Notes from Tuesday's visit. The buyer is an integrator setting up power-line inspection for one grid operator, in flat country near sea level. They want an unmanned coaxial helicopter, with two rotors on one mast and no tail rotor, because the pad lies between fences. They buy the aircraft bare and fit their own sensor pack and ground station.

The pack weighs 40 kg and stands on four M8 bolts at 160 x 300 mm. It takes 3 A at 28 V, talks over a serial bus and looks out to both sides. Some days the aircraft flies home without it.

What they ask for:
- 75 minutes in the air with the pack, cruising at 25 m/s
- no more than 280 kg at take-off, which is where their permit stops
- a rotor circle of 4.7 m at most
- with the blades off, a body that fits a trailer bay 2.6 m long, 1.2 m wide and 2.1 m high
- landings at up to 1.5 m/s of sink
- work in light rain and at up to 35 °C
- rotors that can keep turning if the drive fails
- two ways for ground crew to stop the drive: at the aircraft, and from outside the rotors' sweep
- electronics and rotor drive that their mechanic can reach for the daily look-over without tools
- two people can push it from shed to pad

We would build 20 a year. They expect to pay about €120,000 without the pack, so it should cost us no more than €80,000 to build. That won't carry expensive tooling at this volume. How it is powered, built and sourced is open.

The designer's answer:

**What has to be lifted**

I size for 250 kg at take-off, which leaves 30 kg under the permit. With 40 kg of pack and about 26 kg of fuel or its equivalent, the empty machine may weigh roughly 180 kg.

Two rotors of 4.15 m sweep 13.5 m². The ideal hover power is 2,450 N x 8.6 m/s = 21 kW. With a quarter more for interference and tip losses, and 8 kW of blade drag, I expect about 35 kW. At 3.4 m the ideal power alone rises to 26 kW. At the 4.7 m limit I would save some 3 kW, but the tips would stand at the fence line.

Batteries for 75 minutes would hold 44 kWh and weigh about 220 kg at 200 Wh/kg, so they are out. I take a bought 44 kW two-stroke flat twin at 6,000 rpm. The tank holds about 35 litres, or 26 kg. At an assumed 0.45 kg/kWh that lasts 1.6 hours.

**One engine, two directions**

The rotors turn at 750 rpm, an 8:1 reduction. In one bevel stage with a 15-tooth pinion of module 3, the wheels would be 360 mm across. I split it instead: a 32:64 toothed belt, then one 15-tooth pinion between two facing 60-tooth wheels. The wheels turn opposite ways, one on the 60 mm outer shaft and one on the 45 mm inner shaft.

The engine's 70 N m becomes 140 N m at the pinion and about 280 N m at each rotor. The clutch is rated 110 N m. The freewheel in the driven pulley is rated 300 N m and lets the rotors run on if the engine stops.

A cast gear case needs patterns that 20 a year won't repay. I turn case, cover and housings from 6061 bar and pocket the case wall to 4 mm. Oil is pumped through a cooler of 22 W/K. If the gears lose 1.3 kW, the oil runs 60 K above the air, about 95 °C on the hottest day.

**Keeping the tips apart**

Hingeless rotors could sit closer together, but they need very stiff blades and load the mast in bending. I use two-blade teetering hubs, 480 mm apart. If both could teeter 7 degrees, the tips would overlap by 26 mm. The lower hub keeps 7 degrees and the upper one stops at 3.4, which leaves 480 - 2,075 x (sin 7° + sin 3.4°) = 104 mm between rigid blades. Real blades bend too, so their bending must be worked out for gusts at 25 m/s, and the sum checked on film in a tied-down run. If it uses up the 104 mm, the upper hub must move up and the mast's sway, which that slows towards the rotors' 12.5 Hz, be worked out again.

That small range decides the upper rotor's controls. At 25 m/s its disc flaps back by 2 x 0.153 x (4/3 x 0.103 - 0.022) = 0.035 rad, or 2 degrees. I estimate another 1.8 for gusts and an off-centre load, and the sum passes the stop. So the upper rotor needs cyclic pitch as well as collective.

A second swashplate between the hubs would need rods past the lower rotor, and another large bearing and scissors in the airstream. I put it under the gearbox instead. A 12 mm rod and a 28 mm tube run up the inner shaft and form a parallelogram with a crosshead on top. The horns and the crosshead both have 92 mm arms, so 5 degrees of tilt gives about 5 degrees of pitch.

Each rotor has three servos with 42 mm arms. I assume blade moments of 20 ± 10 N m. The worst upper link then carries 255 N of lift and 234 N of tilt: 490 N x 42 mm = 21 N m, against 25 rated. The lower swashplate has a 125 mm arm and needs about 14 N m.

**Blades and grips**

Moulded glass and carbon blades need moulds and many hours of lay-up. Spruce can be routed, and a steel bar in the nose balances the section and carries the pull. A blade of about 3.8 kg, centred 1.1 m out, pulls 3.8 x 1.1 x 6,170 = 26 kN. Outboard of the root the bar has 138 mm². With 23 kN there it sees 170 MPa even if the wood carries nothing.

With the grip's own share, 27 kN reaches a roller thrust bearing rated 69 kN static. The spindle bolt, 12 mm in double shear, sees 27,000 / (2 x 113) = 119 MPa. Yokes and grips are milled or turned from 7075.

**A frame that does the work, a shell that doesn't**

The frame is 25 mm square S355 tube, sawn and TIG-welded. Square tube needs no coped ends. The tank lies under the mast, so a full tank moves the balance by only about 7 mm. The engine sits behind a steel firewall and the pack in the nose balances it. Without the pack, eleven 2 kg plates go on studs further forward; one comes off for each 3.5 kg on the shelf.

Since the frame carries everything, the shell can be 3 mm vacuum-formed ASA, which needs only simple moulds. It is heavier than a laminate of the same stiffness. The side windows are acrylic.

A 250 kg landing at 1.5 m/s brings 280 J. The skids and bows are 42CrMo4, welded soft and then hardened to 45 HRC. Stored energy goes with the square of the yield stress, so they take about twelve times what S355 would. Hooks on the skids take handling wheels, which are bought separately.

**Wires and stops**

Each servo has its own fuse and one cable for supply and data. If all six peak together, the board draws 39 + 12.6 = 51.6 A through a 60 A fuse. Looms pass the bulkhead, deck ribs and firewall in grommets. A switch on the left side and a separate radio receiver each close a stop input on the engine controller. A broken wire therefore doesn't cut the engine in flight, but it does disable that stop, so both are tested before take-off. The receiver's hand-held transmitter comes with each aircraft, and the ground crew keeps it outside the rotors' sweep.

**Building and servicing**

Frame and gear come first, then the engine on its shims, the bench-built gearbox and the belt. Hubs and controls stack on the mast. The upper servos go in from below before the tank slides in from the nose. Bulkhead, electronics, shell and blades follow. A later tank change means stripping the nose bay.

**Check against the brief**

- Pack: met for load, bolts and supply; its view stays open. Under 40 kg each shelf rail carries 196 N at 117 mm from its post, or 22 MPa against a yield of 355. The shelf has the 160 x 300 mm pattern and a socket with 28 V on a 5 A fuse and the serial bus. The windows start about 60 mm above the shelf, so steep downward views are blocked, and acrylic stops thermal infrared. The buyer still has to say what the pack must see; the windows may have to reach lower or change material.
- Flying without the pack: met with the trim plates, at the cost of 22 kg of ballast. They leave the balance (40 x 542 - 22 x 895) / 223 = 9 mm further aft than the pack does. With neither, the balance is over 100 mm aft, and with the pack and all eleven plates it is over 70 mm forward; either way it must not fly. An engraved placard, held on the studs by the top nuts, gives the number of plates for each load, and the flight computer must block take-off until the crew has counted them and confirmed that they match. That lock isn't in the model yet.
- 75 minutes: 1.6 hours calculated, to be tested.
- 25 m/s: the cyclic's 5 degrees or so cover the flap-back of 2; speed to be tested.
- Take-off mass: met on estimate, 175 + 26 + 40 = 241 kg of 280.
- Rotor circle: met, 4.15 m of 4.7.
- Trailer bay: met, 2.32 m long, 1.01 m wide and 1.83 m high, in 2.6 x 1.2 x 2.1 m.
- Landing: not shown yet. I estimate 1.8 m/s, but the bows' bending at their clamps must be worked out, level and on one skid, and then drop-tested.
- Heat and rain: to be tested.
- Rotors turning after drive failure: met by the freewheel for a stopped engine or a torn belt, but not for a seized gearbox; the descent is to be tested. The seizure stays open: the buyer must say if landing early on a warning from the oil pump's pressure and temperature sensors is enough.
- Two stops: met from outside the rotors' sweep, missed at the aircraft. The switch is there, but the lower rotor turns only about 1.2 m above the ground, so the switch is safe to reach only at idle, with the clutch open and the rotors at rest. With the rotors turning, the radio stop is the only safe one. A brake on the pinion shaft must hold the rotors while anyone is at the switch and stop them after shutdown; its torque, its heat and a safeguard against gripping in flight are still to be worked out. Blades above head height wouldn't fit the 2.1 m bay, so I ask the buyer whether a switch for idle only will do.
- Access without tools: met for electronics and rotor drive, through 14 latches. The fuel hatch has two screws.
- Pushing by two people: to be tested, once wheels are chosen for the hooks.
- €80,000: not costed; bought parts and our hours must be added up before release. Bar-turned housings, routed blades, sawn tube and formed skins serve it.

The weak spots are mine. The grip thrust bearings last an estimated 450 hours and are changed by time. Mast sway is estimated at 15 and 18 Hz, between the rotors' 12.5 and 25 Hz, and blade feathering lies near four cycles a turn, where the airloads can excite it. The stiffness of the pitch controls must be changed to move it clear, or the loads at resonance worked out; a ground run must then confirm both sway and feathering. One upper servo driven to its end alone would bind the rod ends, so the flight computer must keep all three together. There is no rotor brake.

The model that follows can't be released until it has the brake and the take-off lock, and the bending of blades and bows, the blades' feathering and the cost have been worked out.

design.py (build123d, millimetres) builds the pieces and their assembly, and ends with product, the parts list, where each made piece names the folder of its shop programs. Part 1 of 5:

FILE: design.py
"""Unmanned coaxial helicopter. x runs aft, y to starboard, z up; the origin is on the mast line, under the skids."""

import math
from bisect import bisect
from collections import defaultdict, namedtuple
from functools import cache
from itertools import accumulate

from build123d import *


# ---- Rotors
ROTOR_R = 2075
LOWER_Z, UPPER_Z = 1235, 1715  # blade axes at the mast
AZIMUTH = 17  # the upper rotor stands this far to one side of x, the lower to the other
PRECONE, UNDERSLING = 1.25, 35
TEETER, CUSHION = {"Lower": 7, "Upper": 3.4}, 0.7  # each way to the metal stops, where the tips pass 104 apart; the bumpers touch this much sooner
CHORD, THICKNESS, TRAILING_EDGE = 130, 0.15, 2  # NACA 0015, feathered about its quarter chord
ROOT_X, TAPER_START, AEROFOIL_X, ROOT_W, ROOT_T = 214, 290, 440, 48, 24
BLADE_BOLT_X, ROTOR_BOLT_D, ROOT_BUSH_D = (232, 264), 12, 16
WEIGHT_D, WEIGHT_L, WEIGHT_Y = 10, 80, -5  # tip weight
NOSE_BAR_T, NOSE_BAR_BEVEL, NOSE_BAR_BACK = 8, 2.7, [(ROOT_X, ROOT_W / 2), (TAPER_START + 10, ROOT_W / 2), (500, -14), (ROTOR_R, -14)]  # its back edge: x, y
YOKE_L, YOKE_W, YOKE_H, WINDOW_L, WINDOW_W, CHEEK_R = 208, 108, 40, 96, 84, 16
BLOCK_FLATS, SKIRT_D, SKIRT_Z, STOP_Z, BLOCK_TOP, SHAFT_END = 81.8, 70, -58, -30, 20, 13  # about the teeter axis; the flats have 0.3 of end play between the bushes' flanges
TRUNNION_D, TEETER_BUSH_D, BUMPER_T = 14, 16, 10
PIN_D, PIN_L, PIN_NOSE_D, PIN_NOSE_L = 10, 9.5, 8, 6  # drive pins: pressed into a hub until their shoulder meets the shaft
GRIP_W, GRIP_D, CAP_X, GRIP_X, FORK_X, GRIP_END, FORK_H = 56, 74, 106, 123, 200, 280, 42
CAP_SCREW_R, CAP_COUNTERBORE = 27.5, (15, 8.6)  # four M8 screws of class 12.9 take the blade's pull; DIN 974 counterbores
SPINDLE_X, SPINDLE_BOLT_X, THRUST_X, JOURNAL_X = 50, 80, 130, 151
INNER_NEEDLE, OUTER_NEEDLE, THRUST = (25, 32, 20), (20, 26, 20), (25, 42, 11)  # HK2520 2RS, HK2020, 81105: bore, outside, width
GRIP_WASHER = (26, 44, 1.5)  # shields the bearing's seal, and stops the grip where the spindle's cross hole meets the yoke's
HORN_T, HORN_PAD, HORN_SUNK, HORN_X, HORN_SCREW_X = 16, 13, 2.5, 150, (180, 192)
HORN_PLAY = 0.12  # in the grip's groove; it comes off the horn

# ---- Pitch controls
LINK_R = 92  # pitch links from the mast line
BALL_W, SPACER_L, ROD_END_REACH, ROD_AF = 9, 4, 25, 10  # M6 rod ends; a rod ends this far from the ball's centre
BALL_OFF = BALL_W / 2 + SPACER_L
CROSSHEAD_Z, CROSSHEAD_W, CROSSHEAD_H, HOOP_R, HOOP_T, MAST_TOP = 1800, 16, 16, 22, 14, 1830
LIFT = (-8, 18)  # travel of the swashplate; the yaw rod has the same, downward
SWASH_Z, SWASH_BALL_D, SWASH_BALL_H, GUIDE_D = 1105, 88, 40, 70
SWASH_BEARING, SWASH_RING_R, RETAINER_T = (110, 140, 16), 81, 2  # 61822
STAR_R, STAR_Z, STAR_T, STAR_AZIMUTHS = 125, -24, 14, (180, 60, -60)
PIVOT_D, PIVOT_W, PIVOT_GAP, SCISSOR_ARM, SCISSOR_LINK = 8, 10, 0.07, 62, 56  # pivots are ISO 7379 shoulder screws
DRIVER_AZIMUTH, DRIVER_PIN, DRIVER_PIVOT, DRIVER_BALL = 45, 60, (52, 1178), (94, SWASH_Z)  # radius, height
ANCHOR_PIVOT, ANCHOR_BALL = (74, 1018), (118, SWASH_Z + STAR_Z)
SERVO_Z, SERVO_ARM, ARM_T, SERVO_FLANGE, BRACKET_T, SERVO_RANGE = 930, 42, 8, 10, 4, (-24, 55)
ARM_SCREW_R, ARM_DOWEL = 9.5, (5, 14)  # two screws hold each arm on its servo's flange; an ISO 2338 dowel on their circle clocks it and takes the torque
YAW_ROD_D, YAW_LINK, YAW_RANGE = 12, 55, (-33, 18)  # the upper rotor's three servos have the same link length and range
BRACKET_LEG, BRACKET_LAP, BRACKET_SLOT = 25, 25, 4  # their brackets: the leg's width, how far the toe laps the deck's rib, and the slot for that rib
CYCLIC_D, CYCLIC_WALL, CYCLIC_PLAY, CYCLIC_SEAT, CYCLIC_STROKE = 28, 2, 0.15, (24.5, 20), 3  # the tube round the yaw rod; the seats in its ends; its travel past the rod's
FORK_W, FORK_CHEEK, FORK_FLOOR, FORK_NECK, FORK_BORE, CRANK_T = 30, (-9, 7), -17, -20, 16, 16  # the fork on that tube's head, and the crank on its foot
FORK_FILLET = 3  # at the fork's neck and in the floor of its slot, where the load reverses once a turn
CROSSHEAD_BUSH, CROSSHEAD_PIN_D, ROD_BUSH_FLANGE = (10, 7.5, 15, 1), 6, 3  # the bush: outside, length, flange and its thickness
ROD_EYE, ROD_EYE_BUSH_L, ROD_GUIDE_PILOT, ROD_STEADY_L = (8, 18, 9, 40), 8, 10.5, 16  # the yaw rod's head is a DIN 444 eye bolt: thread and bore, outside, width, length
SWIVEL_R, SWIVEL_AZIMUTHS, SWIVEL_D, SWIVEL_DROP = 52, (180, 50, -50), 46, 40  # the upper rotor's swashplate
SWIVEL_BEARING, SWIVEL_SEAT, SWIVEL_CIRCLIP, SWIVEL_WASHER = (15, 35, 15.9), -22, (37, 1.5), (8.4, 24, 2)  # 3202 and its top; DIN 472: groove, thickness; ISO 7093

# ---- Drive; heights in the gearbox count from the pinion's axis
OUTER_D, OUTER_BORE, INNER_D, INNER_BORE = 60, 50, 45, 34
GEAR_Z, CRANK_Z = 900, 758
MODULE, PINION_TEETH, WHEEL_TEETH, FACE, SHIFT, BACKLASH = 3, 15, 60, 28, 0.35, 0.3
WHEEL_END, WHEEL_PIN_Z, SHIM = 62, 46, 0.5  # shims are chosen from 0.1 to 1, for backlash and end play
SHIMS = {"Outer shim": (60, 75), "Inner shim": (45, 55), "Pinion shim": (25, 35)}  # DIN 988
CASE_R, CASE_BORE_R, CASE_FOOT, CASE_FLOOR, CASE_TOP, CASE_FLAT = 112, 94, -64, -58, 62, 106
CASE_WALL, CASE_FLANGE, POCKET_END_D = 4, 12, 80  # pockets lighten the case, and leave it full at its rims, feet, plugs and pinion
CASE_POCKETS = {(CASE_FLOOR, -36): [(64, 116), (154, 206), (244, 250), (290, 296)], (-36, 6): [(34, 228), (272, 326)],
                (6, CASE_TOP - CASE_FLANGE): [(37, 98), (140, 323)]}  # between two heights: the azimuths of each pocket's round ends
COVER_TOP, TOWER_R, TOWER_TOP, TOP_BEARING_Z, GUIDE_FLANGE = 74, 62, 132, 108, 146
BOSS_R, BOSS_END, COLLAR_L, CAP_END, INNER_END, OUTER_END = 55, -85, 21, -114, -118, 22
OUTER_BEARING, INNER_BEARING, STEADY_BEARING = (60, 95, 18), (45, 75, 16), (45, 58, 7)  # 6012, 6009, 6809
OUTER_SEAL, INNER_SEAL, PINION_SEAL = (60, 80, 8), (45, 62, 8), (35, 52, 7)
TAPER, TAPER_X, HOUSING_SPIGOT, HOUSING_FLANGE, HOUSING_END = (25, 52, 16.25), (95, 140), 62, 12, 171  # 30205
O_RINGS = {"Cover O-ring": (182.4, 3), "Cap O-ring": (71, 2), "Housing O-ring": (58, 2)}  # bore, cord
O_RING_GROOVES = {3: (2.3, 4), 2: (1.55, 2.7)}  # for each cord: depth and width, which squeeze it 23%
PULLEY_X, PULLEY_W, BELT_W, BELT_PITCH, DRIVER_TEETH, DRIVEN_TEETH, FREEWHEEL_D = 178, 40, 36, 8, 32, 64, 62  # HTD 8M
GROOVE_DEPTH, GROOVE_R, GROOVE_FLARE, TOOTH_TIP_R = 3.6, 2.6, 7, 1  # ISO 13050 H8M
ENGINE_X, CRANK_D, ENGINE_FOOT = 290, 30, 110
MOUNTS = {"Engine mount": (50, 28, 3, 10, 41, 15), "Computer mount": (12, 12, 1, 4, 5, 10)}  # across, high, plates, thread, lower and upper stud
MOUNT_Y, MOUNT_SHIM = 70, 2  # the shims under the engine's mounts are chosen to give the belt its tension
SHIELD_T, SHIELD_L, SHIELD_Y, SHIELD_Z = 0.8, 218, 318, (476, 698)  # heat shields between the engine and the shell
THROTTLE_AT = (520, 0, CRANK_Z + 95)
SHROUD_X, SHROUD_L, SHROUD_Y, SHROUD_DEPTH, SHROUD_SIDE, SHROUD_Z, SHROUD_H, SHROUD_T, RIB = 411, 198, -402, 197, 145, 704, 132, 1.5, 10
SLEEVE_MOUTH, SLEEVE_SLOPE, SLEEVE_D, SLEEVE_WALL, SLEEVE_L, NECK_D, HOOD_WALL = (350, -200, 992), 32, 120, 5, 110, 88, 3

# ---- Frame and landing gear
TUBE, TUBE_WALL, KEEL_WALL, TUBE_R = 25, 1.5, 2, 3
RAIL_Y, KEEL_Z, KEEL_X = 175, 431, (-425, 557.5)
CROSS_X, MID_POST_X, ENGINE_POST_X = (-412.5, -210, 130, 262.5, 505), -50, (335, 545)
FRONT_STRUT_X, REAR_STRUT_X = (-290, -165), (262.5, 120)  # foot, head
DECK_X, DECK_T, NOSE_RAIL_Z, NOSE_RAIL_X, STINGER_END, FIREWALL_T = (-238, 150), 4, 540, -800, 885, 0.8
DECK_RIB_X, DECK_RIB_H, DECK_RIB_T = (-60, 82.5), 65, 3  # with the engine stays, they keep the mast's sway between once and twice the rotors' speed
STAY_W, STAY_T, STAY_ENDS = 20, 3, (-790, -205)  # from the nose rail to the top rail
ENGINE_STAY_Z, ENGINE_STAY_X, STAY_SLOT = 555, 145, (3.2, 36)  # from the front engine post, through a slot in the firewall, to the top rail
BOOM_Y, BOOM_END = 100, 935  # two booms carry the stabiliser's spar
SKID_D, SKID_WALL, SKID_Y, SKID_X, SKID_STRAIGHT, SKID_BEND, SKID_R, SKID_TIP = 32, 1.5, 490, -12.5, 1160, 40, 150, 52
BOW_D, BOW_WALL, BOW_X, FOOT_X, BOW_Z, KNEE_Y, KNEE_R = 30, 2.5, (-360, 335), (-450, 425), 398, 372, 110
GEAR_HRC = 45  # the welded gear is hardened as one spring, and takes a landing at 1.8 m/s
CLAMPS, CLAMP_GAP = {"Bow clamp": (70, 30, 20, 50), "Spar clamp": (52, 25, 18, 38)}, 1  # length, width, height of a half, bolt pitch
CRUSH_BUSHES, BUSH_WALL = {"Clamp bush": 10, "Eye bush": 12, "Bearer bush": 9 / 16 * IN}, 1.5  # welded through the tubes where bolts squeeze them, and dressed flush
BUSH_DRILLS = {"Clamp bush": 10.1, "Eye bush": 12.1, "Bearer bush": 14.5}
GUSSET_L, GUSSET_H, GUSSET_T, HOOK_X, HOOK_T, EYE_X = 105, 54, 3, 10, 4, 863

# ---- Fuel and electrics
TANK_GROOVE_X, TANK_GROOVE_R, TANK_GROOVE_DEPTH = (-280, -36, 100), 30, 5
TANK_X, TANK_W, TANK_H, TANK_R, TANK_WALL, STRAP_X = (-372, 238), 316, 206, 30, 4, (-170, 60)
FILLER_Y, FILLER_D, FILLER_WALL, FILLER_L, FILLER_SLOPE, SPIGOT_H, EAR_T, EAR_BOLT_Z = -100, 38, 1.5, 180, 20, 28, 3, 688  # the neck ends behind the hatch
ELBOW_R, ELBOW_WALL, ELBOW_CUFFS, CLIP_W = 30, 4, (21, 30), 9
PUMP_AT, PUMP_HOLE_D, PUMP_FLANGE_D, PUMP_FLANGE_T, GASKET_T, GASKET_SEATED, TANK_INSERT = (-112, -30), 54, 82, 3, 2, 1.7, (7, 12)
PUMP_PORTS = [(6, -18, 8), (-14, -8, 14), (-8, 14, 8)]  # outlet, socket, vent: x, y, diameter
FUEL_DRAIN_AT, FUEL_DRAIN_D, FUEL_DRAIN_HOLE_D = (-112, 60), 10, 14
SHELF_X, SHELF_RAIL_Z, SHELF_T, PAYLOAD_PITCH = (-655, -428), 722, 4, (160, 300)  # the payload is bolted to the shelf with four M8 screws
# Trim weights stand in for the payload, and keep the centre of mass under the mast: one comes off for each 3.5 kg on the shelf
TRIM_X, TRIM_Y, TRIM_SIZE, TRIM_T, TRIM_COUNT, STUD_L = -895, 60, (120, 220), 10, 11, 165
TRIM_PLACARD = (80, 180, 1)  # length, width, thickness
OIL_UNITS = {"Oil pump": (-148, -130, 90, 56, 50), "Oil cooler": (-168, 107, 120, 120, 60)}  # on the deck: x, y, length, width, height
TRAY_X, TRAY_T, BOARD_T, STANDOFF_H = (-800, -440), 4, 2.4, 10
TRAY_WINDOWS, TRAY_WINDOW_L, SHELF_WINDOW_D, WINDOW_WEB = {-615: 40, -500: 58}, 150, 70, 10  # they lighten the tray under its light units (x: width), and the shelf between its bolts
UNITS = {"Battery": (-725, 0, 105, 190, 140), "Contactor box": (-722, -128, 110, 60, 50), "Flight computer": (-615, -90, 90, 130, 55), "Radio modem": (-615, 90, 80, 120, 35),
         "Engine controller": (-500, 90, 90, 130, 40), "Standby battery": (-722, 128, 110, 60, 90), "Stop receiver": (-615, 3, 70, 48, 25)}  # x, y, length, width, height
SOCKETS = {"Battery": [(26, -20)], "Contactor box": [(x, 0) for x in (-22, 0, 44, -44, 22)], "Flight computer": [(22, -20), (22, 20), (0, -40)], "Radio modem": [(20, -20)],
           "Engine controller": [(22, -20), (-22, -20), (22, 0), (22, 20), (0, -20), (-22, 0)], "Standby battery": [(0, 0), (30, 0), (-30, 0)], "Stop receiver": [(-22, 0), (0, 0), (22, 0)],
           "Oil pump": [(-28, 0), (28, 0), (0, 0)], "Oil cooler": [(-48, -36), (48, -36), (48, 36)]}  # from the unit's centre
LOOM_Y, LOOM_Z, FIREWALL_LOOM_Z, GROMMET_D = 122, 799, 700, 30  # the looms pass through the deck's ribs and the firewall
BOARD_AT, BOARD_SIZE, BOARD_PITCH = (-503, -70), (110, 172), (100, 162)

WALL, PANE, LIP_T, SEAM, GLUE, CENTRE_GAP = 3, 2, 5, 1, 0.2, 0.18
DRAFT = 3  # each half leans away from the centre seam
# x, belly, back, half width, height of the widest line, fullness below, fullness above, height of the dome round the mast
POD = [(-1030, 670, 684, 6, 677, 2.0, 2.0, 0), (-1020, 612, 748, 62, 677, 2.0, 2.0, 0), (-990, 555, 812, 120, 675, 2.1, 2.0, 0),
       (-930, 499, 884, 185, 672, 2.2, 2.1, 0), (-850, 464, 941, 238, 670, 2.4, 2.2, 0), (-720, 436, 996, 287, 670, 2.5, 2.3, 0),
       (-560, 416, 1035, 320, 670, 2.6, 2.4, 0), (-400, 407, 1052, 336, 670, 2.7, 2.5, 0), (-290, 405, 1056, 340, 670, 2.7, 2.5, 25),
       (-170, 404, 1058, 342, 670, 2.7, 2.5, 82), (0, 402, 1058, 340, 670, 2.7, 2.5, 112), (160, 396, 1052, 332, 665, 2.7, 2.5, 94),
       (300, 384, 1040, 320, 655, 2.6, 2.4, 50), (460, 359, 1020, 298, 630, 2.5, 2.3, 10), (620, 345, 992, 266, 595, 2.4, 2.2, 0),
       (780, 347, 944, 225, 560, 2.3, 2.1, 0), (940, 366, 836, 175, 535, 2.2, 2.0, 0), (1100, 404, 703, 118, 518, 2.1, 2.0, 0),
       (1220, 448, 592, 66, 510, 2.0, 2.0, 0), (1275, 480, 536, 30, 507, 2.0, 2.0, 0), (1290, 499, 513, 8, 506, 2.0, 2.0, 0)]
DOME_W = 205
BLISTER = (165, 850, 125, 80, 11)  # under the louvres: x, z, half length, half height, rise
# Seams and openings are drawn as seen from the left side, from TRIM_TILT above or below: x, height in that view, corner radius.
TRIM_TILT, SPLIT_X, COWL_END, WAIST = 25, -115, 228, 455
NOSE_SEAM = [(-386, 1100), (-386, 865, 80), (-314, 688, 400), (-206, WAIST, 25)]
COWL_SEAM = [(COWL_END, WAIST, 10), (COWL_END, 760, 300), (190, 930, 200), (190, 1100)]
BAY_SILL = [(COWL_END, 500, 10), (296, 503, 10), (314, 487, 10), (548, 500, 10), (568, 518, 10), (600, 520, 10)]  # it dips under the heat shield
TAIL_SEAM = [(684, 524, 60), (817, 628, 300), (1040, 880)]
TAIL_COWL_FRONT = [(720, 1000), (700, 780, 200), (618, 521, 8)]
WINDOW = [(-896, 758, 22), (-784, 832, 260), (-600, 868, 900), (-414, 882, 42), (-472, 590, 26), (-804, 614, 110)]
CROWN_LIP_END = 60  # from the centre seam: the lip ends square there, at its full thickness
MAST_OPENING = (1052, 152, 90)  # centre, half length, half height
HATCH, SWITCH_OPENING, LAP = (-72, 563, 112, 130), (-116, 456, 70, 52), 12  # x, height, length, height; overlap of what is glued behind
HATCH_BOSS_D, HATCH_BOSS_H, HATCH_INSERT = 10, 7, (4, 5, 6)
LOUVRE_X, LOUVRE_V, LOUVRE_L, LOUVRE_W = (96, 129, 162, 195), 642, 92, 12
BELLY_OPENING = [(-442, 200), (-442, 490, 50), (-380, 534, 40), (335, 528, 70), (505, 400, 60), (505, 200)]
LATCHES = [(-315, 898, 20, "Nose", "Cowl"), (-218, 700, 25, "Nose", "Cowl"), (SPLIT_X, 565, 0, "Nose", "Rear shell"),
           (COWL_END, 676, -12, "Cowl", "Rear shell"), (660, 692, -75, "Tail cowl", "Rear shell"), (817, 775, -50, "Tail cowl", "Rear shell")]  # x, z, slope, from, to
LATCH_SPAN, TOP_LATCH_X = 44, (-335, 171)  # across the cowl's top seam
ANTENNA_AT, ANTENNA_L = (890, 790), 100  # x, z on the left side
HELIX_D, HELIX_H, HELIX_FOOT_T, HELIX_OFF, HELIX_Z = 28, 58, 2, 18, 975  # the satellite antenna, at the top of the bulkhead, sees the sky through the shell
FAIRING = [(-958, 850), (-888, 976), (-784, 976), (-784, 850)]  # side view: x, z
FAIRING_W, FAIRING_TOE = 70, -946
STABILISER_Z, STABILISER_Y, STABILISER_TE, SKIN, SPAR_X, SPAR_D, SPAR_WALL = 512, 412, 1180, 2, 900, 25, 1.5
STABILISER_ROOT, STABILISER_TIP = (185, 575, 170), (396, 790, 44)  # y, leading edge, thickness inside the skins
FIN = [(762, 508, 12), (1096, 819, 14), (1277, 765, 10), (1184, 484, 300), (1127, 286, 14), (819, 290, 14)]  # x, z, corner radius
FIN_T, FIN_EDGE, FIN_SCREW_X, RIB_T, PLY = 9, 4, (840, 960, 1040), 18, 6
FORMER_Z = (485, 650)

# ---- Fasteners: standard, thread, length
SCREWS = {"Clamp bolt": ("ISO4762", 6, 80), "Case screw": ("ISO4762", 8, 20), "Cover screw": ("ISO4762", 6, 25), "Bottom cap screw": ("ISO4762", 6, 20),
          "Guide screw": ("ISO4762", 6, 25), "Housing screw": ("ISO4762", 6, 20), "Anchor screw": ("ISO4762", 6, 20), "Swash screw": ("ISO10642", 4, 20),
          "Retainer screw": ("ISO7380", 4, 10), "Ball screw": ("ISO4762", 6, 25), "Arm ball screw": ("ISO4762", 6, 20), "Arm screw": ("ISO4762", 5, 16),
          "Servo screw": ("ISO4762", 5, 12), "Bracket screw": ("ISO4762", 5, 20), "Rod screw": ("ISO4762", 8, 25), "Hoop screw": ("ISO4762", 6, 20),
          "Grip cap screw": ("ISO4762", 8, 25), "Horn screw": ("ISO4762", 6, 25), "Keeper screw": ("ISO10642", 4, 25),
          "Tray bolt": ("ISO4762", 6, 40), "Clutch screw": ("ISO4762", 10, 30), "Throttle screw": ("ISO4762", 6, 20), "Shroud screw": ("ISO7380", 6, 12),
          "Hood screw": ("ISO4762", 4, 30), "Filter screw": ("ISO4762", 4, 12), "Panel bolt": ("ISO4762", 6, 45), "Switch panel bolt": ("ISO4762", 6, 20),
          "Unit screw": ("ISO7380", 4, 8), "Board screw": ("ISO7380", 3, 6), "Fin screw": ("WOOD", 4, 25), "Hatch screw": ("ISO7380", 4, 8),
          "Collar screw": ("ISO4026", 6, 10), "Spar bolt": ("ISO4762", 6, 70), "Pump screw": ("ISO7380", 4, 12), "Crank bolt": ("ISO4762", 6, 60)}
SHOULDER_SCREWS = {"Pivot screw": (PIVOT_D, PIVOT_W), "Spindle bolt": (ROTOR_BOLT_D, 55), "Blade bolt": (ROTOR_BOLT_D, 40), "Fork bolt": (PIVOT_D, FORK_W)}  # ISO 7379: shoulder, length
NUTS = {"Clamp nut": ("ISO10511", 6), "Rotor nut": ("ISO10511", 10), "Panel nut": ("ISO10511", 6), "Bracket nut": ("ISO10511", 5), "Jam nut": ("ISO4035", 6), "Filter nut": ("ISO10511", 4),
        "Trim nut": ("ISO10511", 10), "Computer nut": ("ISO10511", 4), "Mount nut": ("ISO10511", 10), "Eye nut": ("ISO10511", 8), "Rod eye nut": ("ISO4035", 8)}
WASHER, ROTOR_WASHER = (6.4, 12, 1.6), (10.5, 20, 2)  # ISO 7089: M6, wherever a head or nut bears on plywood; M10
PITCH = {3: 0.5, 4: 0.7, 5: 0.8, 6: 1, 8: 1.25, 10: 1.5, 12: 1, 16: 1.5}  # M12 and M16 are fine threads
BOARD_PLUGS = {name: (side * 42, 19 * k - 66) for side, names in ((1, ("Oil pump", "Yaw servo", "Left servo", "Front servo", "Right servo", "Upper right servo", "Throttle", "Standby battery")),
                                                                  (-1, ("Payload", "Oil cooler", "Ground socket", "Upper left servo", "Battery", "Flight computer", "Radio modem", "Engine controller")))
               for k, name in enumerate(names)}  # from the board's centre
PLAY = 0.04  # slip and running fits; it comes off the shaft
PRESS, LIGHT_PRESS = 0.045, 0.025  # in aluminium, off the bore: cups, the freewheel and the warm gearbox's bearings; other ball bearings
SHAFT_PRESS = 0.015  # m5, under the rotor shafts' bearings and wheels
SWIVEL_PRESS = 0.01  # k5 and M6, at the two rings of the swivel's bearing

# ---- Worked out from the sizes above
HALF = TUBE / 2
KEEL_TOP, DECK_Z = KEEL_Z + HALF, GEAR_Z + CASE_FOOT
RAIL_Z = DECK_Z - DECK_T - HALF
BEARER_Z, BOOM_Z = CRANK_Z - ENGINE_FOOT - MOUNTS["Engine mount"][1] - MOUNT_SHIM - HALF, STABILISER_Z - CLAMP_GAP / 2 - CLAMPS["Spar clamp"][2] - HALF
FIREWALL_X, FILLER_X = CROSS_X[3] - HALF - FIREWALL_T, MID_POST_X - HALF - EAR_T - FILLER_D / 2
TRAY_Z, SPAR_L = NOSE_RAIL_Z + HALF + TRAY_T, 2 * STABILISER_Y - 1
BULKHEAD_X = CROSS_X[0] + HALF
FORMER_X = {"Side former": MID_POST_X + HALF, "Tail former": ENGINE_POST_X[1] + HALF}
BOW_LEAN = math.degrees(math.atan2(BOW_X[0] - FOOT_X[0], BOW_Z - SKID_D / 2))
BOW_H = math.hypot(BOW_X[0] - FOOT_X[0], BOW_Z - SKID_D / 2)
BOW_SPLAY = math.degrees(math.atan2(SKID_Y - KNEE_Y, BOW_H))
SERVO_R = STAR_R + BALL_OFF + ARM_T + SERVO_FLANGE
CYCLIC_RANGE, CYCLIC_ARM = (-LIFT[1] - CYCLIC_STROKE, CYCLIC_STROKE - LIFT[0]), 2 * BALL_OFF + BALL_W  # the arm: from the yaw rod to the tube's pins
YAW_ROD_Z = GEAR_Z + INNER_END - ROD_BUSH_FLANGE - CYCLIC_RANGE[1] - CRANK_T  # the foot of rod and tube
SWIVEL_Z = YAW_ROD_Z - ROD_END_REACH
YAW_SERVO_Z = SWIVEL_Z - SWIVEL_DROP + YAW_LINK
DRIVER_R, DRIVEN_R = (round(teeth * BELT_PITCH / math.tau - 0.69, 1) for teeth in (DRIVER_TEETH, DRIVEN_TEETH))
ROD_CENTRES = {"Servo rod": SWASH_Z + STAR_Z - SERVO_Z, "Lower pitch rod": LOWER_Z - SWASH_Z, "Upper pitch rod": CROSSHEAD_Z - UPPER_Z}
X, Y, Z = Vector(1, 0, 0), Vector(0, 1, 0), Vector(0, 0, 1)
ON_FLOOR, SHARP = (Align.CENTER, Align.CENTER, Align.MIN), "sharp"


# ---- Sketches and holes that many pieces share
def polar(r, angle, z=0):
    return Vector(r * math.cos(math.radians(angle)), r * math.sin(math.radians(angle)), z)


def outline(corners):
    """A polygon; a third number at a corner rounds it to that radius."""
    with BuildSketch() as sketch:
        Polygon(*[corner[:2] for corner in corners], align=None)
        for corner in corners:
            if len(corner) > 2:
                fillet(sketch.vertices().sort_by_distance((*corner[:2], 0))[0], corner[2])
    face = sketch.face()
    return face if face.normal_at().Z > 0 else -face


def turning(corners, edge=0.5):
    """Half the section of a turned piece, (radius, z), with its square outside corners chamfered; SHARP after a corner leaves it."""
    points = [Vector(*corner[:2]) for corner in corners]
    sense = sum(a.cross(b).Z for a, b in zip(points, points[1:] + points[:1]))
    broken = []
    for a, b, c, corner in zip(points[-1:] + points, points, points[1:] + points[:1], corners):
        size = 0 if SHARP in corner else min(edge, (a - b).length / 2.5, (c - b).length / 2.5)
        if size and b.X and (b - a).cross(c - b).Z * sense > 0 and abs((b - a).dot(c - b)) < 1e-6:
            broken += [b + (a - b).normalized() * size, b + (c - b).normalized() * size]
        else:
            broken.append(b)
    return Plane.XZ * outline([(p.X, p.Y) for p in broken])


def blend_corners(face, radius):
    """The face with its inside corners rounded, as an end mill leaves them."""
    inside = [v for v in face.outer_wire().vertices() if sum(face.is_inside(Vector(v) + polar(0.5, a)) for a in range(5, 360, 10)) > 20]
    return face.fillet_2d(radius, inside)


# kind: "drill" and "tap through" go through the wall; "ream" is drilled and reamed; "blind" and "tap" end in the drill's point
Bore = namedtuple("Bore", "at along d depth kind sink left", defaults=("drill", 0, False))


def bolt_circle(count, r, z, along, *size, start=0):
    return [Bore(polar(r, start + 360 * k / count, z), along, *size) for k in range(count)]


def radial(count, r, z, *size, start=0):
    return [Bore(polar(r, start + 360 * k / count, z), -polar(1, start + 360 * k / count), *size) for k in range(count)]


def mating(holes, through, *size):
    """The holes of the next piece, which begins `through` further along these."""
    return [Bore(Vector(hole.at) + hole.along * through, hole.along, *size) for hole in holes]


def carried(place, holes):
    return [hole._replace(at=(place * Pos(hole.at)).position, along=heading(place, hole.along)) for hole in holes]


def heading(place, along):
    return (place * Pos(along)).position - place.position


def drilled(holes):
    """What the holes take out. Threads stand at their major diameter; the tap drill goes three pitches further."""
    tools = []
    for hole in holes:
        r, end = hole.d / 2, hole.depth
        side = [(hole.sink / 2, -0.5), (hole.sink / 2, 0), (r, hole.sink / 2 - r)] if hole.sink else [(r, -0.5)]
        side.append((r, end))
        if hole.kind == "tap":
            r, end = r - PITCH[hole.d] / 2, end + 3 * PITCH[hole.d]
            side += [(r, hole.depth), (r, end)]
        point = 0.6 * r * (hole.kind in ("tap", "blind"))
        tools.append(Plane(hole.at, z_dir=hole.along) * Solid.revolve(turning([(0, -0.5), *side, (0, end + point)], 0), 360, Axis.Z))
    return tools


def post(at, along, d, length):
    return Solid.make_cylinder(d / 2, length, Plane(at, z_dir=along))


def block(x, y, z):
    return Solid.make_box(x[1] - x[0], y[1] - y[0], z[1] - z[0], Plane((x[0], y[0], z[0])))


def part_of(profile, holes=()):
    """A turned piece with its drilled holes."""
    with BuildPart() as piece:
        revolve(turning(profile), axis=Axis.Z)
        if holes:
            add(drilled(holes), mode=Mode.SUBTRACT)
    return piece.part


def plate_of(face, thickness, holes=()):
    """A flat piece on z = 0 with its drilled holes."""
    with BuildPart() as piece:
        extrude(face, thickness, dir=Z)
        if holes:
            add(drilled(holes), mode=Mode.SUBTRACT)
    return piece.part


def ring_face(bore, outside):
    with BuildSketch() as ring:
        Circle(outside / 2)
        Circle(bore / 2, mode=Mode.SUBTRACT)
    return ring.face()


def o_ring_groove(name, bore, spigot, z):
    """The corners of a groove about z, from below, in a spigot of that radius."""
    depth, width = O_RING_GROOVES[O_RINGS[name][1]]
    return [(spigot, z - width / 2), (bore / 2 - depth, z - width / 2), (bore / 2 - depth, z + width / 2), (spigot, z + width / 2)]


def sleeve(bore, outside, length):
    return [(bore / 2, 0), (outside / 2, 0), (outside / 2, length), (bore / 2, length)]


# ---- The pod's skin, and the panels that are cut from it
ABOVE = Plane((0, 0, 0), x_dir=X, z_dir=Z * math.sin(math.radians(TRIM_TILT)) - Y * math.cos(math.radians(TRIM_TILT)))
BELOW = Plane((0, 0, 0), x_dir=X, z_dir=-Z * math.sin(math.radians(TRIM_TILT)) - Y * math.cos(math.radians(TRIM_TILT)))


def pod_row(u):
    """The row at u, from 0 at the nose to the last row's number at the tail, on a smooth curve through the rows."""
    k = min(int(u), len(POD) - 2)
    t, before, after = u - k, max(k - 1, 0), min(k + 2, len(POD) - 1)
    row = []
    for a, b, c, d in zip(POD[before], POD[k], POD[k + 1], POD[after]):
        start, end = (c - a) / (k + 1 - before), (d - b) / (after - k)
        row.append(b + t * start + t * t * (3 * (c - b) - 2 * start - end) + t ** 3 * (2 * (b - c) + start + end))
    return row


def pod_point(u, turn):
    """The skin at row u; turn runs from the belly (0) up the left side to the back (pi)."""
    x, belly, back, half, mid, below, above, dome = pod_row(u)
    up, out, lean = -math.cos(turn), -math.sin(turn), math.tan(math.radians(DRAFT))
    power, high = (above, back - mid) if up > 0 else (below, mid - belly)
    r = (abs(up) ** power + abs(out) ** power) ** (-1 / power)
    y = half * r * out
    z = mid + r * up * (high - lean * half) + up * lean * (half - abs(y))
    z += max(dome, 0) * math.exp(-(y / DOME_W) ** 4) * min(1, 4 * max(up, 0)) ** 2
    bx, bz, length, height, rise = BLISTER
    return Vector(x, y + math.copysign(rise, y) * math.exp(-((x - bx) / length) ** 4 - ((z - bz) / height) ** 4), z)


def under(surface, u, turn, depth):
    """The point that lies `depth` under a surface."""
    along, round_ = surface(u + 0.005, turn) - surface(u - 0.005, turn), surface(u, turn + 0.005) - surface(u, turn - 0.005)
    return surface(u, turn) - along.cross(round_).normalized() * depth


def lofted(surface, stations, depth, count, seam):
    """The solid inside a surface, `depth` under it, through one closed section at each station. The seam lies in the half that is cut away."""
    sections = []
    for u in stations:
        points = [under(surface, u, math.tau * (k / count + seam), depth) for k in range(count)]
        if u in (stations[0], stations[-1]):  # flat ends
            centre, way = sum(points, Vector()) / count, X if surface is pod_point else Y
            points = [p - way * (p - centre).dot(way) for p in points]
        sections.append(Wire([Edge.make_spline(points, periodic=True, parameters=list(range(count + 1)))]))
    return Solid.make_loft(sections)


@cache
def pod(depth=0):
    fine = [k / 50 for k in range(50 * (len(POD) - 1) + 1)]
    run = [0, *accumulate((pod_point(b, 0) - pod_point(a, 0)).length for a, b in zip(fine, fine[1:]))]
    steps = [0, 0.5, 1, 1.5, *range(2, 55), 54.5, 55, 55.5]  # even along the belly, and closer at the tips
    return lofted(pod_point, [fine[bisect(run, run[-1] * k / 56) - 1] for k in steps] + fine[-1:], depth, 48, 0.75)


@cache
def left_skin(x0, x1, outer=0, inner=WALL):
    """The layer of the pod's left half between two depths, from x0 to x1."""
    return (pod(outer) & block((x0, x1), (-400, -CENTRE_GAP / 2), (300, 1250))) - (pod(inner) & block((x0 - 5, x1 + 5), (-400, 5), (300, 1250)))


@cache
def skin_face(depth):
    return pod(depth).faces().filter_by(GeomType.PLANE, reverse=True)[0]


def on_skin(x, z, depth=0):
    """The point of the left side at x and z, and its outward normal."""
    hits = skin_face(depth).find_intersection_points(Axis((x, -500, z), Y))
    point, normal = min(hits, key=lambda hit: hit[0].Y)
    return point, normal if normal.Y < 0 else -normal


def grown(face, by):
    return Face(face.outer_wire().offset_2d(by))


def patch(x, v, length, height):
    return outline([(x + a * length / 2, v + b * height / 2, 12) for a, b in ((-1, -1), (1, -1), (1, 1), (-1, 1))])


def band(seam, x, v):
    """A strip along a seam, which laps both panels, within these limits."""
    return (Face(Wire.make_polygon([corner[:2] for corner in seam], close=False).offset_2d(LAP)) & outline([(x[0], v[0]), (x[1], v[0]), (x[1], v[1]), (x[0], v[1])])).face()


# Lips are glued behind one panel's edge and reach under the next: seam, x from and to, height from and to
LIPS = {"Cowl lip": (NOSE_SEAM, (-393, -180), (475, 715)), "Crown lip": (NOSE_SEAM, (-393, -180), (735, 925)), "Tail lip": (BAY_SILL[-1:] + TAIL_SEAM, (622, 940), (500, 685)),
        "Waist lip": ([(SPLIT_X, WAIST), (0, WAIST), (COWL_END, WAIST)], (-20, 210), (400, 500)), "Split lip": ([(SPLIT_X, 300), (SPLIT_X, 350), (SPLIT_X, WAIST)], (-140, -90), (380, 425))}


def stabiliser_point(y, turn):
    """The inside of the stabiliser's skins; the root swells into the pod."""
    (root_y, root_x, root_t), (tip_y, tip_x, tip_t) = STABILISER_ROOT, STABILISER_TIP
    t = min(max((tip_y - abs(y)) / (tip_y - root_y), 0), 1)
    swell = t * t * (3 - 2 * t)
    lead, thick = tip_x + (root_x - tip_x) * swell, tip_t + (root_t - tip_t) * swell
    return Vector(lead + (STABILISER_TE - lead) * (1 - math.cos(turn)) / 2, y, -thick / 2.18 * math.sin(turn) * (1 + 0.45 * math.cos(turn)))


@cache
def stabiliser(depth=0):
    return lofted(stabiliser_point, [22 * k for k in range(-20, 21)], depth, 72, 0.25)


@cache
def stabiliser_opening():
    """Where the stabiliser passes the rear shell, seen from the side."""
    points = []
    for k in range(72):
        y = -200
        for _ in range(7):
            p = under(stabiliser_point, y, math.tau * (k + 0.5) / 72, -SKIN - GLUE / 2)
            y += 0.8 * (on_skin(p.X, p.Z + STABILISER_Z, WALL)[0].Y - p.Y)
        points.append((p.X, p.Z + STABILISER_Z))
    return (Face(Wire([Edge.make_spline(points, periodic=True)])) + Pos(STABILISER_TE, STABILISER_Z) * Circle(4)).face()


Panel = namedtuple("Panel", "span layer keep cuts")  # x from and to; depths under the skin; its outline from above; (view, opening)


@cache
def panel_plan(name, left=True):
    """What a panel is cut from, and to. The hatch and the switch opening are on the left only."""
    cowl = outline(NOSE_SEAM + COWL_SEAM)
    belly, switches = (BELOW, outline(BELLY_OPENING)), [(ABOVE, patch(*SWITCH_OPENING))] * left
    behind = (WALL + GLUE, WALL + GLUE + PANE)
    if name == "Nose":
        return Panel((-1040, SPLIT_X - SEAM), (0, WALL), None, [(ABOVE, grown(cowl, SEAM)), (ABOVE, outline(WINDOW)), *switches, belly])
    if name == "Cowl":
        louvres = [(ABOVE, (Pos(x, LOUVRE_V) * SlotOverall(LOUVRE_L, LOUVRE_W, rotation=88)).face()) for x in LOUVRE_X]
        mast = (ABOVE, (Pos(0, MAST_OPENING[0]) * Ellipse(*MAST_OPENING[1:])).face())
        return Panel((-400, 240), (0, WALL), cowl, [mast, *louvres, *switches, *[(ABOVE, grown(patch(*HATCH), SEAM))] * left])
    if name == "Rear shell":
        bay = outline([(-200, 1100), (-200, WAIST), *COWL_SEAM[:1], *BAY_SILL, *TAIL_SEAM, (1040, 1100)])
        eye = (BELOW, outline([(EYE_X - 7, 200), (EYE_X - 7, 328, 6), (EYE_X + 7, 328, 6), (EYE_X + 7, 200)]))
        lead = [(Plane.XZ, (Pos(*ANTENNA_AT) * Circle(5)).face())] * left
        return Panel((SPLIT_X, 1300), (0, WALL), None, [(ABOVE, grown(bay, SEAM)), *switches, belly, eye, (Plane.XZ, stabiliser_opening()), *lead])
    if name == "Tail cowl":
        return Panel((590, 1060), (0, WALL), outline(TAIL_COWL_FRONT + TAIL_SEAM), [])
    if name == "Window":
        return Panel((-930, -400), behind, grown(outline(WINDOW), LAP), [])
    if name in LIPS:
        return Panel((LIPS[name][1][0] - 10, LIPS[name][1][1] + 10), (WALL + GLUE, WALL + GLUE + LIP_T), band(*LIPS[name]), [])
    if name == "Hatch":
        return Panel((-160, 20), (0, WALL), patch(*HATCH), [])
    x, v, length, height = HATCH  # the frame behind the hatch
    return Panel((-160, 20), behind, grown(patch(*HATCH), LAP), [(ABOVE, patch(x, v, length - 2 * LAP, height - 3 * LAP))])


@cache
def hatch_holes():
    points = [on_skin(HATCH[0], z) for z in (722, 833)]
    return [Bore(point, -normal, 4.5, WALL + 0.1) for point, normal in points]


def hatch_frame_holes():
    return mating(hatch_holes(), WALL + GLUE, HATCH_INSERT[1], HATCH_BOSS_H + 1.5)


@cache
def make_panel(name, left=True):
    plan = panel_plan(name, left)
    with BuildPart() as panel:
        add(left_skin(*plan.span, *plan.layer))
        if plan.keep:
            extrude(ABOVE * plan.keep, 900, dir=ABOVE.z_dir, mode=Mode.INTERSECT)
        for view, opening in plan.cuts:
            extrude(view * opening, 900, dir=view.z_dir, both=True, mode=Mode.SUBTRACT)
        if name == "Crown lip":
            split(bisect_by=Plane.XZ.offset(CROWN_LIP_END))
        if name == "Hatch frame":
            add([post(hole.at + hole.along, hole.along, HATCH_BOSS_D, HATCH_BOSS_H) for hole in hatch_frame_holes()])
        if name.startswith("Hatch"):
            add(drilled(hatch_holes() if name == "Hatch" else hatch_frame_holes()), mode=Mode.SUBTRACT)
        if not left:
            mirror(about=Plane.XZ, mode=Mode.REPLACE)
    return panel.part


def make_nose_fairing():
    with BuildPart() as fairing:
        extrude(Plane.XZ * outline(FAIRING), FAIRING_W / 2, both=True)
        fillet(fairing.edges().filter_by(lambda edge: edge.center().Z > FAIRING[0][1] + 1 and edge.center().X < FAIRING[2][0] - 1), 12)
        extrude(Plane.XZ * grown(outline(FAIRING), -2 * WALL), FAIRING_W / 2 - 2 * WALL, both=True, mode=Mode.SUBTRACT)  # room for an antenna
        add(pod(-GLUE / 2), mode=Mode.SUBTRACT)
        split(bisect_by=Plane.YZ.offset(FAIRING_TOE))
    return fairing.part


def boom_notch():  # inside the pod
    side = BOOM_Y + 22
    return outline([(500, -side), (BOOM_END + 15, -side, 12), (BOOM_END + 15, side, 12), (500, side)])


@cache
def formed_stabiliser_skin():
    return (stabiliser(-SKIN) & block((500, 1250), (GLUE / 2 - STABILISER_Y, STABILISER_Y - GLUE / 2), (CENTRE_GAP / 2, 120))) - stabiliser()


@cache
def make_stabiliser_skin():
    with BuildPart() as skin:
        add(formed_stabiliser_skin())
        extrude(boom_notch(), 120, dir=Z, mode=Mode.SUBTRACT)
    return skin.part


FIN_HOLES = [Bore((x, STABILISER_Z, FIN_T), -Z, 4.5, FIN_T) for x in FIN_SCREW_X]
RIB_HOLES = [Bore((x, 0, RIB_T), -Z, 2.8, RIB_T) for x in FIN_SCREW_X]


@cache
def make_tip_rib():
    section = [under(stabiliser_point, STABILISER_Y, math.tau * k / 72, 0.8 * GLUE) for k in range(6, 27)]
    with BuildPart() as rib:
        with BuildSketch():
            with BuildLine():
                lower, upper = (Spline([(p.X, side * p.Z) for p in section]) for side in (1, -1))
                Line(lower @ 0, upper @ 0)
                Line(lower @ 1, upper @ 1)
            make_face()
            with Locations((SPAR_X, 0)):
                Circle(SPAR_D / 2 + 0.1, mode=Mode.SUBTRACT)
        extrude(amount=RIB_T)
        add(drilled(RIB_HOLES), mode=Mode.SUBTRACT)
    return rib.part


def make_spar():
    return plate_of(ring_face(SPAR_D - 2 * SPAR_WALL, SPAR_D), SPAR_L)


@cache
def make_fin():
    """The same piece on either side: its screw holes are countersunk from both faces."""
    with BuildPart() as fin:
        extrude(outline(FIN), FIN_T)
        fillet(fin.edges().filter_by(Axis.Z, reverse=True), FIN_EDGE)
        add(drilled(fin_holes()), mode=Mode.SUBTRACT)
    return fin.part


def fin_holes():
    return [hole._replace(sink=8) for hole in FIN_HOLES] + [Bore((hole.at[0], hole.at[1], 0), Z, hole.d, 3, "drill", 8) for hole in FIN_HOLES]


def girth(x):
    """The room inside the pod at x, less the glue, as y and z."""
    return Plane.YZ.offset(x).to_local_coords(pod(WALL + GLUE / 2).intersect(Plane.YZ.offset(x)).faces()[0])


BULKHEAD_HOLES = [Bore((y, z, PLY), -Z, 6.6, PLY) for y in (-RAIL_Y, RAIL_Y) for z in (490, 675)]
FORMER_HOLES = [Bore((-RAIL_Y, z, PLY), -Z, 6.6, PLY) for z in (505, 570)]
SWITCH_PANEL_HOLES = [Bore((-298, z, PLY), -Z, 6.6, PLY) for z in (612, 636)]
LOOM_HOLE = (0, 690, 70)  # y, z, diameter


def make_bulkhead():
    with BuildPart() as bulkhead:
        with BuildSketch():
            add(girth(BULKHEAD_X))
            add(outline([(-400, 458), (400, 458), (400, 1200), (-400, 1200)]), mode=Mode.INTERSECT)
            with Locations(LOOM_HOLE[:2]):
                Circle(LOOM_HOLE[2] / 2, mode=Mode.SUBTRACT)
            with Locations(*[(side * (RAIL_Y + HALF + STAY_T / 2), SHELF_RAIL_Z + 22) for side in (-1, 1)]):  # it is lowered over the stays
                Rectangle(STAY_T + 2, 300, align=(Align.CENTER, Align.MAX), mode=Mode.SUBTRACT)
        extrude(amount=PLY, dir=Z)
        add(drilled(BULKHEAD_HOLES), mode=Mode.SUBTRACT)
    return bulkhead.part

@cache
def make_grommet(hole, bore, panel):
    r, flange, lip = hole / 2, hole / 2 + 3.5, 2.2
    return part_of([(bore / 2, -lip), (flange, -lip), (flange, 0), (r, 0), (r, panel), (flange, panel), (flange, panel + lip), (bore / 2, panel + lip)])


@cache
def make_push_in_grommet(hole, bore, panel, barb):
    """Its cone is pushed through from -z, and springs out behind the panel."""
    r, flange, lip = hole / 2, hole / 2 + 3.5, 3
    return part_of([(bore / 2, -lip), (flange, -lip), (flange, 0), (r, 0), (r, panel), (r + barb, panel), (r - barb, panel + 4), (bore / 2, panel + 4)])


@cache
def make_former(name):
    (low, high), inner = FORMER_Z, HALF - RAIL_Y
    with BuildPart() as former:
        with BuildSketch():
            add(girth(FORMER_X[name] + PLY * (name == "Tail former")))
            add(outline([(-400, low), (inner, low), (inner, high), (-400, high)]), mode=Mode.INTERSECT)
        extrude(amount=PLY, dir=Z)
        add(drilled(FORMER_HOLES + SWITCH_PANEL_HOLES * (name == "Side former")), mode=Mode.SUBTRACT)
    return former.part


@cache
def make_latch():
    with BuildPart() as latch:
        Cylinder(10, 3, align=ON_FLOOR)
        Box(14, 13, 12, align=ON_FLOOR)
        add(block((0, LATCH_SPAN + 8), (-3, 3), (7, 11)))
        add(post((LATCH_SPAN + 11, -9, 9), Y, 11, 18))
    return latch.part


@cache
def make_latch_keeper():
    with BuildPart() as keeper:
        Cylinder(9, 3, align=ON_FLOOR)
        Box(8, 16, 16, align=ON_FLOOR)
        add(block((-5, 5), (-3.6, 3.6), (4, 17)), mode=Mode.SUBTRACT)
    return keeper.part


def latch_place(x, z, slope, end, side):
    """The foot of a latch (end -1) or of its keeper (end 1), on the left (side -1) or right."""
    way = polar(1, slope)
    centre, normal = on_skin(x, z)
    along = Vector(way.X, -(way.X * normal.X + way.Y * normal.Z) / normal.Y, way.Y).normalized()
    foot = centre + along * end * LATCH_SPAN / 2
    point, normal = on_skin(foot.X, foot.Z)
    point, along, normal = (Vector(v.X, -side * v.Y, v.Z) for v in (point + normal * GLUE / 2, along - normal * along.dot(normal), normal))
    return Plane(point, x_dir=along, z_dir=normal).location


def top_latch_place(x, end):
    point, normal = max(skin_face(0).find_intersection_points(Axis((x, end * (LATCH_SPAN / 2 - 0.5), 0), Z)), key=lambda hit: hit[0].Z)
    normal = normal if normal.Z > 0 else -normal
    return Plane(point + normal * GLUE / 2, x_dir=Y - normal * normal.Y, z_dir=normal).location


@cache
def antenna_plane():
    point, normal = on_skin(*ANTENNA_AT)
    return Plane(point + normal * GLUE / 2, x_dir=X - normal * normal.X, z_dir=normal)


def make_antenna():
    """Its rod is swivelled to point aft."""
    with BuildPart() as antenna:
        Cylinder(12, 3, align=ON_FLOOR)
        Cylinder(6, 18, align=ON_FLOOR)
        add(post((0, 0, 11), heading(antenna_plane().location.inverse(), X), 7, ANTENNA_L))
    return antenna.part


def make_satellite_antenna():
    """A helix under a round cap, with its foot toward +x and its lead below."""
    r = HELIX_D / 2
    with BuildPart() as antenna:
        Cylinder(r, HELIX_H, align=ON_FLOOR)
        fillet(antenna.edges().sort_by(Axis.Z)[-1], 6)
        add([block((0, HELIX_OFF), (-r / 2, r / 2), (0, HELIX_D)), block((HELIX_OFF - HELIX_FOOT_T, HELIX_OFF), (-r, r), (0, HELIX_D))])
    return antenna.part


# ---- Frame: square tubes along their own z, from 0
Tube = namedtuple("Tube", "length mitre holes wall", defaults=(0, (), TUBE_WALL))


def across(*heights, bush="Clamp bush"):
    return [Bore(Z * z - X * HALF, X, BUSH_DRILLS[bush], TUBE) for z in heights]


def strut(foot, head):
    rise = RAIL_Z - HALF - KEEL_TOP
    return Tube(math.hypot(head - foot, rise), math.degrees(math.atan2(head - foot, rise)))


TRAY_BOLT_X = (TRAY_X[0] + 20, TRAY_X[1] - 20)
CLAMP_BOLT_X = [x + side * CLAMPS["Bow clamp"][3] / 2 for x in BOW_X for side in (-1, 1)]
SPAR_BOLT_X, BOOM_X = [SPAR_X + side * CLAMPS["Spar clamp"][3] / 2 for side in (-1, 1)], ENGINE_POST_X[1] + HALF
SHELF_BOLT_X, OUTRIGGER_X = (SHELF_X[0] + 15, SHELF_X[1] - 15), TRIM_X - 20
TUBES = {"Longeron": Tube(KEEL_X[1] - KEEL_X[0], 0, across(*[x - KEEL_X[0] for x in CLAMP_BOLT_X]), KEEL_WALL),
         "Cross member": Tube(2 * RAIL_Y - TUBE),
         "Front post": Tube(SHELF_RAIL_Z + HALF - KEEL_TOP, 0, across(*[hole.at[1] - KEEL_TOP for hole in BULKHEAD_HOLES[:2]])),
         "Nose rail": Tube(KEEL_X[0] - NOSE_RAIL_X, 0, across(*[x - NOSE_RAIL_X for x in TRAY_BOLT_X])),
         "Front strut": strut(*FRONT_STRUT_X), "Rear strut": strut(*REAR_STRUT_X),
         "Mid post": Tube(RAIL_Z - HALF - KEEL_TOP, 0, across(*[hole.at[1] - KEEL_TOP for hole in FORMER_HOLES], EAR_BOLT_Z - KEEL_TOP)),
         "Top rail": Tube(FIREWALL_X - DECK_X[0]),
         "Shelf rail": Tube(KEEL_X[0] - SHELF_X[0], 0, across(*[x - SHELF_X[0] for x in SHELF_BOLT_X])),
         "Outrigger": Tube(NOSE_RAIL_X - OUTRIGGER_X, 0, across(TRIM_X - OUTRIGGER_X, bush="Bearer bush")),
         "Tail boom": Tube(BOOM_END - BOOM_X, 0, across(*[x - BOOM_X for x in SPAR_BOLT_X])),
         "Front engine post": Tube(BEARER_Z - HALF - KEEL_TOP),
         "Engine post": Tube(BEARER_Z - HALF - KEEL_TOP, 0, across(*[hole.at[1] - KEEL_TOP for hole in FORMER_HOLES])),
         "Engine bearer": Tube(2 * RAIL_Y + TUBE, 0, across(RAIL_Y + HALF - MOUNT_Y, RAIL_Y + HALF + MOUNT_Y, bush="Bearer bush")),
         "Stinger": Tube(STINGER_END - CROSS_X[-1] + HALF, 0, across(EYE_X - CROSS_X[-1] + HALF, bush="Eye bush"))}


@cache
def make_tube(name):
    length, mitre, holes, wall = TUBES[name]
    with BuildPart() as tube:
        with BuildSketch(Plane.XY.offset(-TUBE)):
            RectangleRounded(TUBE, TUBE, TUBE_R)
            RectangleRounded(TUBE - 2 * wall, TUBE - 2 * wall, TUBE_R - wall, mode=Mode.SUBTRACT)
        extrude(amount=length + 2 * TUBE)
        cut = heading(Rot(0, -mitre, 0), Z)
        split(bisect_by=Plane((0, 0, 0), z_dir=cut), keep=Keep.TOP)
        split(bisect_by=Plane((0, 0, length), z_dir=cut), keep=Keep.BOTTOM)
        if holes:
            add(drilled(holes), mode=Mode.SUBTRACT)
    return tube.part


@cache
def make_crush_bush(name):
    return plate_of(ring_face(CRUSH_BUSHES[name] - 2 * BUSH_WALL, CRUSH_BUSHES[name]), TUBE)


# A servo's own frame has z along its shaft, from its face, and x toward the far end of its case.
SERVO_HOLES = [Bore((x, y, BRACKET_T), -Z, 5.5, BRACKET_T) for x in (-17, 59) for y in (-13, 13)]
SERVO_OPENING, BRACKET_W, BRACKET_TOE, BRACKET_H = 30, 52, 32, SERVO_Z - DECK_Z
SERVO_OPENING_HOLE = Bore((0, 0, BRACKET_T), -Z, SERVO_OPENING, BRACKET_T)
BRACKET_FOOT_HOLES = [Bore((BRACKET_H, y, 20), -X, 5.5, BRACKET_T) for y in (-14, 14)]
SWASH_SERVOS = [Rot(0, 0, a) * Plane((SERVO_R, SERVO_ARM, SERVO_Z), x_dir=-Z, z_dir=-X).location for a in STAR_AZIMUTHS]
UPPER_SERVOS = [Plane(polar(SWIVEL_R, a, YAW_SERVO_Z) + away * SERVO_ARM + side * (off + ARM_T + SERVO_FLANGE), x_dir=away, z_dir=-side).location
                for a, away, side, off in zip(SWIVEL_AZIMUTHS, (-X, X, X), (Y, Y, -Y), (PIVOT_W / 2 + PIVOT_GAP, BALL_OFF, BALL_OFF))]
CASE_FOOT_HOLES = bolt_circle(4, 103, CASE_FOOT, Z, 8, 18, "tap", start=45)
DECK_BRACKET_HOLES = [hole for at in SWASH_SERVOS for hole in mating(carried(at, BRACKET_FOOT_HOLES), -DECK_T, 5.5, DECK_T)]
DECK_CASE_HOLES = mating(carried(Pos(0, 0, GEAR_Z), CASE_FOOT_HOLES), -DECK_T, 9, DECK_T)


def unit_holes(name):
    _, _, length, width, _ = (UNITS | OIL_UNITS)[name]
    return [Bore((a * (length / 2 - 8), b * (width / 2 - 6), 3), -Z, 4.5, 3) for a in (-1, 1) for b in (-1, 1)]


def unit_threads(units, plate):
    return [hole for name, (x, y, *_) in units.items() for hole in mating(carried(Pos(x, y, plate), unit_holes(name)), 3, 4, plate, "tap through")]


DECK_TAPPED = unit_threads(OIL_UNITS, DECK_T)


def make_deck():
    with BuildPart() as deck:
        with BuildSketch():
            (front, back), side = DECK_X, RAIL_Y + 3
            add(outline([(x, y, 8) for x, y in ((back, -side), (back, side), (front, side), (front, 42), (-160, 42), (-160, -96), (-200, -96), (-200, -side))]))
            Circle(BOSS_R + 0.3, mode=Mode.SUBTRACT)  # pilots the gear case
            with Locations(OIL_UNITS["Oil cooler"][:2]):  # its fan draws air up from the open belly, and blows it out round the mast
                RectangleRounded(104, 84, 15, mode=Mode.SUBTRACT)
            with Locations((8, -138), (116, 118)):
                Circle(22, mode=Mode.SUBTRACT)
            with Locations(*[(hole.at.X, hole.at.Y) for hole in DECK_BRACKET_HOLES]):
                Circle(DECK_BRACKET_HOLES[0].d / 2, mode=Mode.SUBTRACT)
            with Locations(*[(hole.at.X, hole.at.Y) for hole in DECK_CASE_HOLES]):
                Circle(DECK_CASE_HOLES[0].d / 2, mode=Mode.SUBTRACT)
            with Locations(DRAIN_HOLE.at[:2]):
                Circle(14, mode=Mode.SUBTRACT)
        extrude(amount=DECK_T)
        add(drilled(DECK_TAPPED), mode=Mode.SUBTRACT)
    return deck.part


UPPER_BRACKETS = {name: (at.inverse() * Pos(x, 0, 0)).position.X for name, at, x in zip(("Yaw bracket", "Cyclic bracket"), UPPER_SERVOS, DECK_RIB_X)}  # where the deck's rib crosses each


@cache
def make_upper_bracket(name):
    """Its slot straddles a rib of the deck, and is welded to it on both sides: the rib takes the moment of the link, which stands off the plate."""
    deck, near, far = YAW_SERVO_Z - DECK_Z + DECK_T, UPPER_BRACKETS[name] - BRACKET_SLOT / 2, UPPER_BRACKETS[name] + BRACKET_SLOT / 2
    edge, toe, leg = deck + DECK_RIB_H, deck + DECK_RIB_H - BRACKET_LAP, far + BRACKET_LEG
    shape = outline([(-26, 22, 6), (66, 22, 6), (66, -22, 6), (leg, toe, 20), (leg, deck), (far, deck), (far, edge), (near, edge), (near, toe), (near - 8, toe, 4), (min(near - 14, -26), -22, 6)])
    return plate_of(shape - Circle(SERVO_OPENING / 2), BRACKET_T, SERVO_HOLES)


@cache
def make_servo_bracket():
    with BuildPart() as bracket:
        inside = BRACKET_H - BRACKET_T
        side = outline([(-30, 0), (BRACKET_H, 0, 2 * BRACKET_T), (BRACKET_H, BRACKET_TOE), (inside, BRACKET_TOE), (inside, BRACKET_T, BRACKET_T), (-30, BRACKET_T)])
        extrude(Plane.XZ * side, BRACKET_W / 2, both=True)
        add(drilled([SERVO_OPENING_HOLE, *SERVO_HOLES, *BRACKET_FOOT_HOLES]), mode=Mode.SUBTRACT)
    return bracket.part


def loom_holes(*heights):
    return [Pos(y, z) * Circle(GROMMET_D / 2) for y in (-LOOM_Y, LOOM_Y) for z in heights]


@cache
def make_deck_rib():
    top = DECK_Z - DECK_T
    half = [(RAIL_Y - HALF, top), (RAIL_Y - HALF, top - TUBE - 5), (RAIL_Y - 30, top - DECK_RIB_H, 10)]
    return plate_of(outline(half + [(-y, *rest) for y, *rest in half[::-1]]) - loom_holes(LOOM_Z), DECK_RIB_T)


STAY = Vector(STAY_ENDS[1] - STAY_ENDS[0], 0, RAIL_Z - NOSE_RAIL_Z)
ENGINE_STAY, ENGINE_STAY_Y = Vector(ENGINE_STAY_X - ENGINE_POST_X[0], 0, RAIL_Z - ENGINE_STAY_Z), RAIL_Y - HALF - STAY_T / 2


@cache
def make_stay(length):
    return plate_of(Rectangle(STAY_T, STAY_W), round(length))


SHIELD_RISE = SHIELD_Z[1] - BEARER_Z - HALF
SHIELD_LEGS = (BEARER_Z + HALF - SHIELD_Z[0], SHIELD_RISE * math.sqrt(2), SHIELD_Y - RAIL_Y - HALF - SHIELD_RISE)  # down the posts, the slope, the lip over the sill


@cache
def make_side_shield():
    """Screens the shell from cylinder and silencer, and leads the hot air in and down to the open belly. Its slope lies on z = 0."""
    (down, slope, lip), t = SHIELD_LEGS, SHIELD_T
    foot, tip, mitre = polar(down, 135), X * slope + polar(lip, 45), t * math.tan(math.pi / 8)
    side = [(foot.X, foot.Y), (0, 0, 2 * t), (slope, 0, 2 * t), (tip.X, tip.Y), tuple(tip + polar(t, 135))[:2], (slope - mitre, t, t), (mitre, t, t), tuple(foot + polar(t, 45))[:2]]
    with BuildPart() as shield:
        extrude(Plane.XZ * outline(side), SHIELD_L / 2, both=True)
    return shield.part


def make_rear_shield():
    side = RAIL_Y - HALF - 2
    return plate_of(outline([(-side, KEEL_TOP), (side, KEEL_TOP), (side, BEARER_Z + HALF), (-side, BEARER_Z + HALF)]), SHIELD_T)


def make_firewall():
    """The clutch is lowered into its slot."""
    half = [(158, KEEL_Z - 8), (158, 522, 6), (270, 560, 30), (270, 850, 60), (66, 850, 6), (66, CRANK_Z - 66, 64)]
    crossing = ENGINE_STAY_Z + (FIREWALL_X + FIREWALL_T / 2 - ENGINE_POST_X[0]) * ENGINE_STAY.Z / ENGINE_STAY.X
    slots = [Pos(y, crossing) * Rectangle(*STAY_SLOT) for y in (-ENGINE_STAY_Y, ENGINE_STAY_Y)]
    return plate_of(outline(half + [(-y, *rest) for y, *rest in half[::-1]]) - loom_holes(LOOM_Z, FIREWALL_LOOM_Z) - slots, FIREWALL_T)


# ---- Landing gear
def bent_tube(path, d, wall):
    with BuildPart() as tube:
        with BuildSketch(Plane(path @ 0, z_dir=path % 0)):
            Circle(d / 2)
            Circle(d / 2 - wall, mode=Mode.SUBTRACT)
        sweep(path=path)
    return tube.part


@cache
def skid_path():
    corner = SKID_STRAIGHT / 2 + SKID_R * math.tan(math.radians(SKID_BEND / 2))
    tip = polar(corner - SKID_STRAIGHT / 2 + SKID_TIP, SKID_BEND)
    return FilletPolyline((-corner - tip.X, 0, tip.Y), (-corner, 0, 0), (corner, 0, 0), (corner + tip.X, 0, tip.Y), radius=SKID_R).wire()


@cache
def make_skid():
    return bent_tube(skid_path(), SKID_D, SKID_WALL)


BOW_COPES = [Bore(Vector(0, side * SKID_Y, 0) - heading(Rot(0, -BOW_LEAN, 0), X) * 25, heading(Rot(0, -BOW_LEAN, 0), X), SKID_D, 50) for side in (-1, 1)]
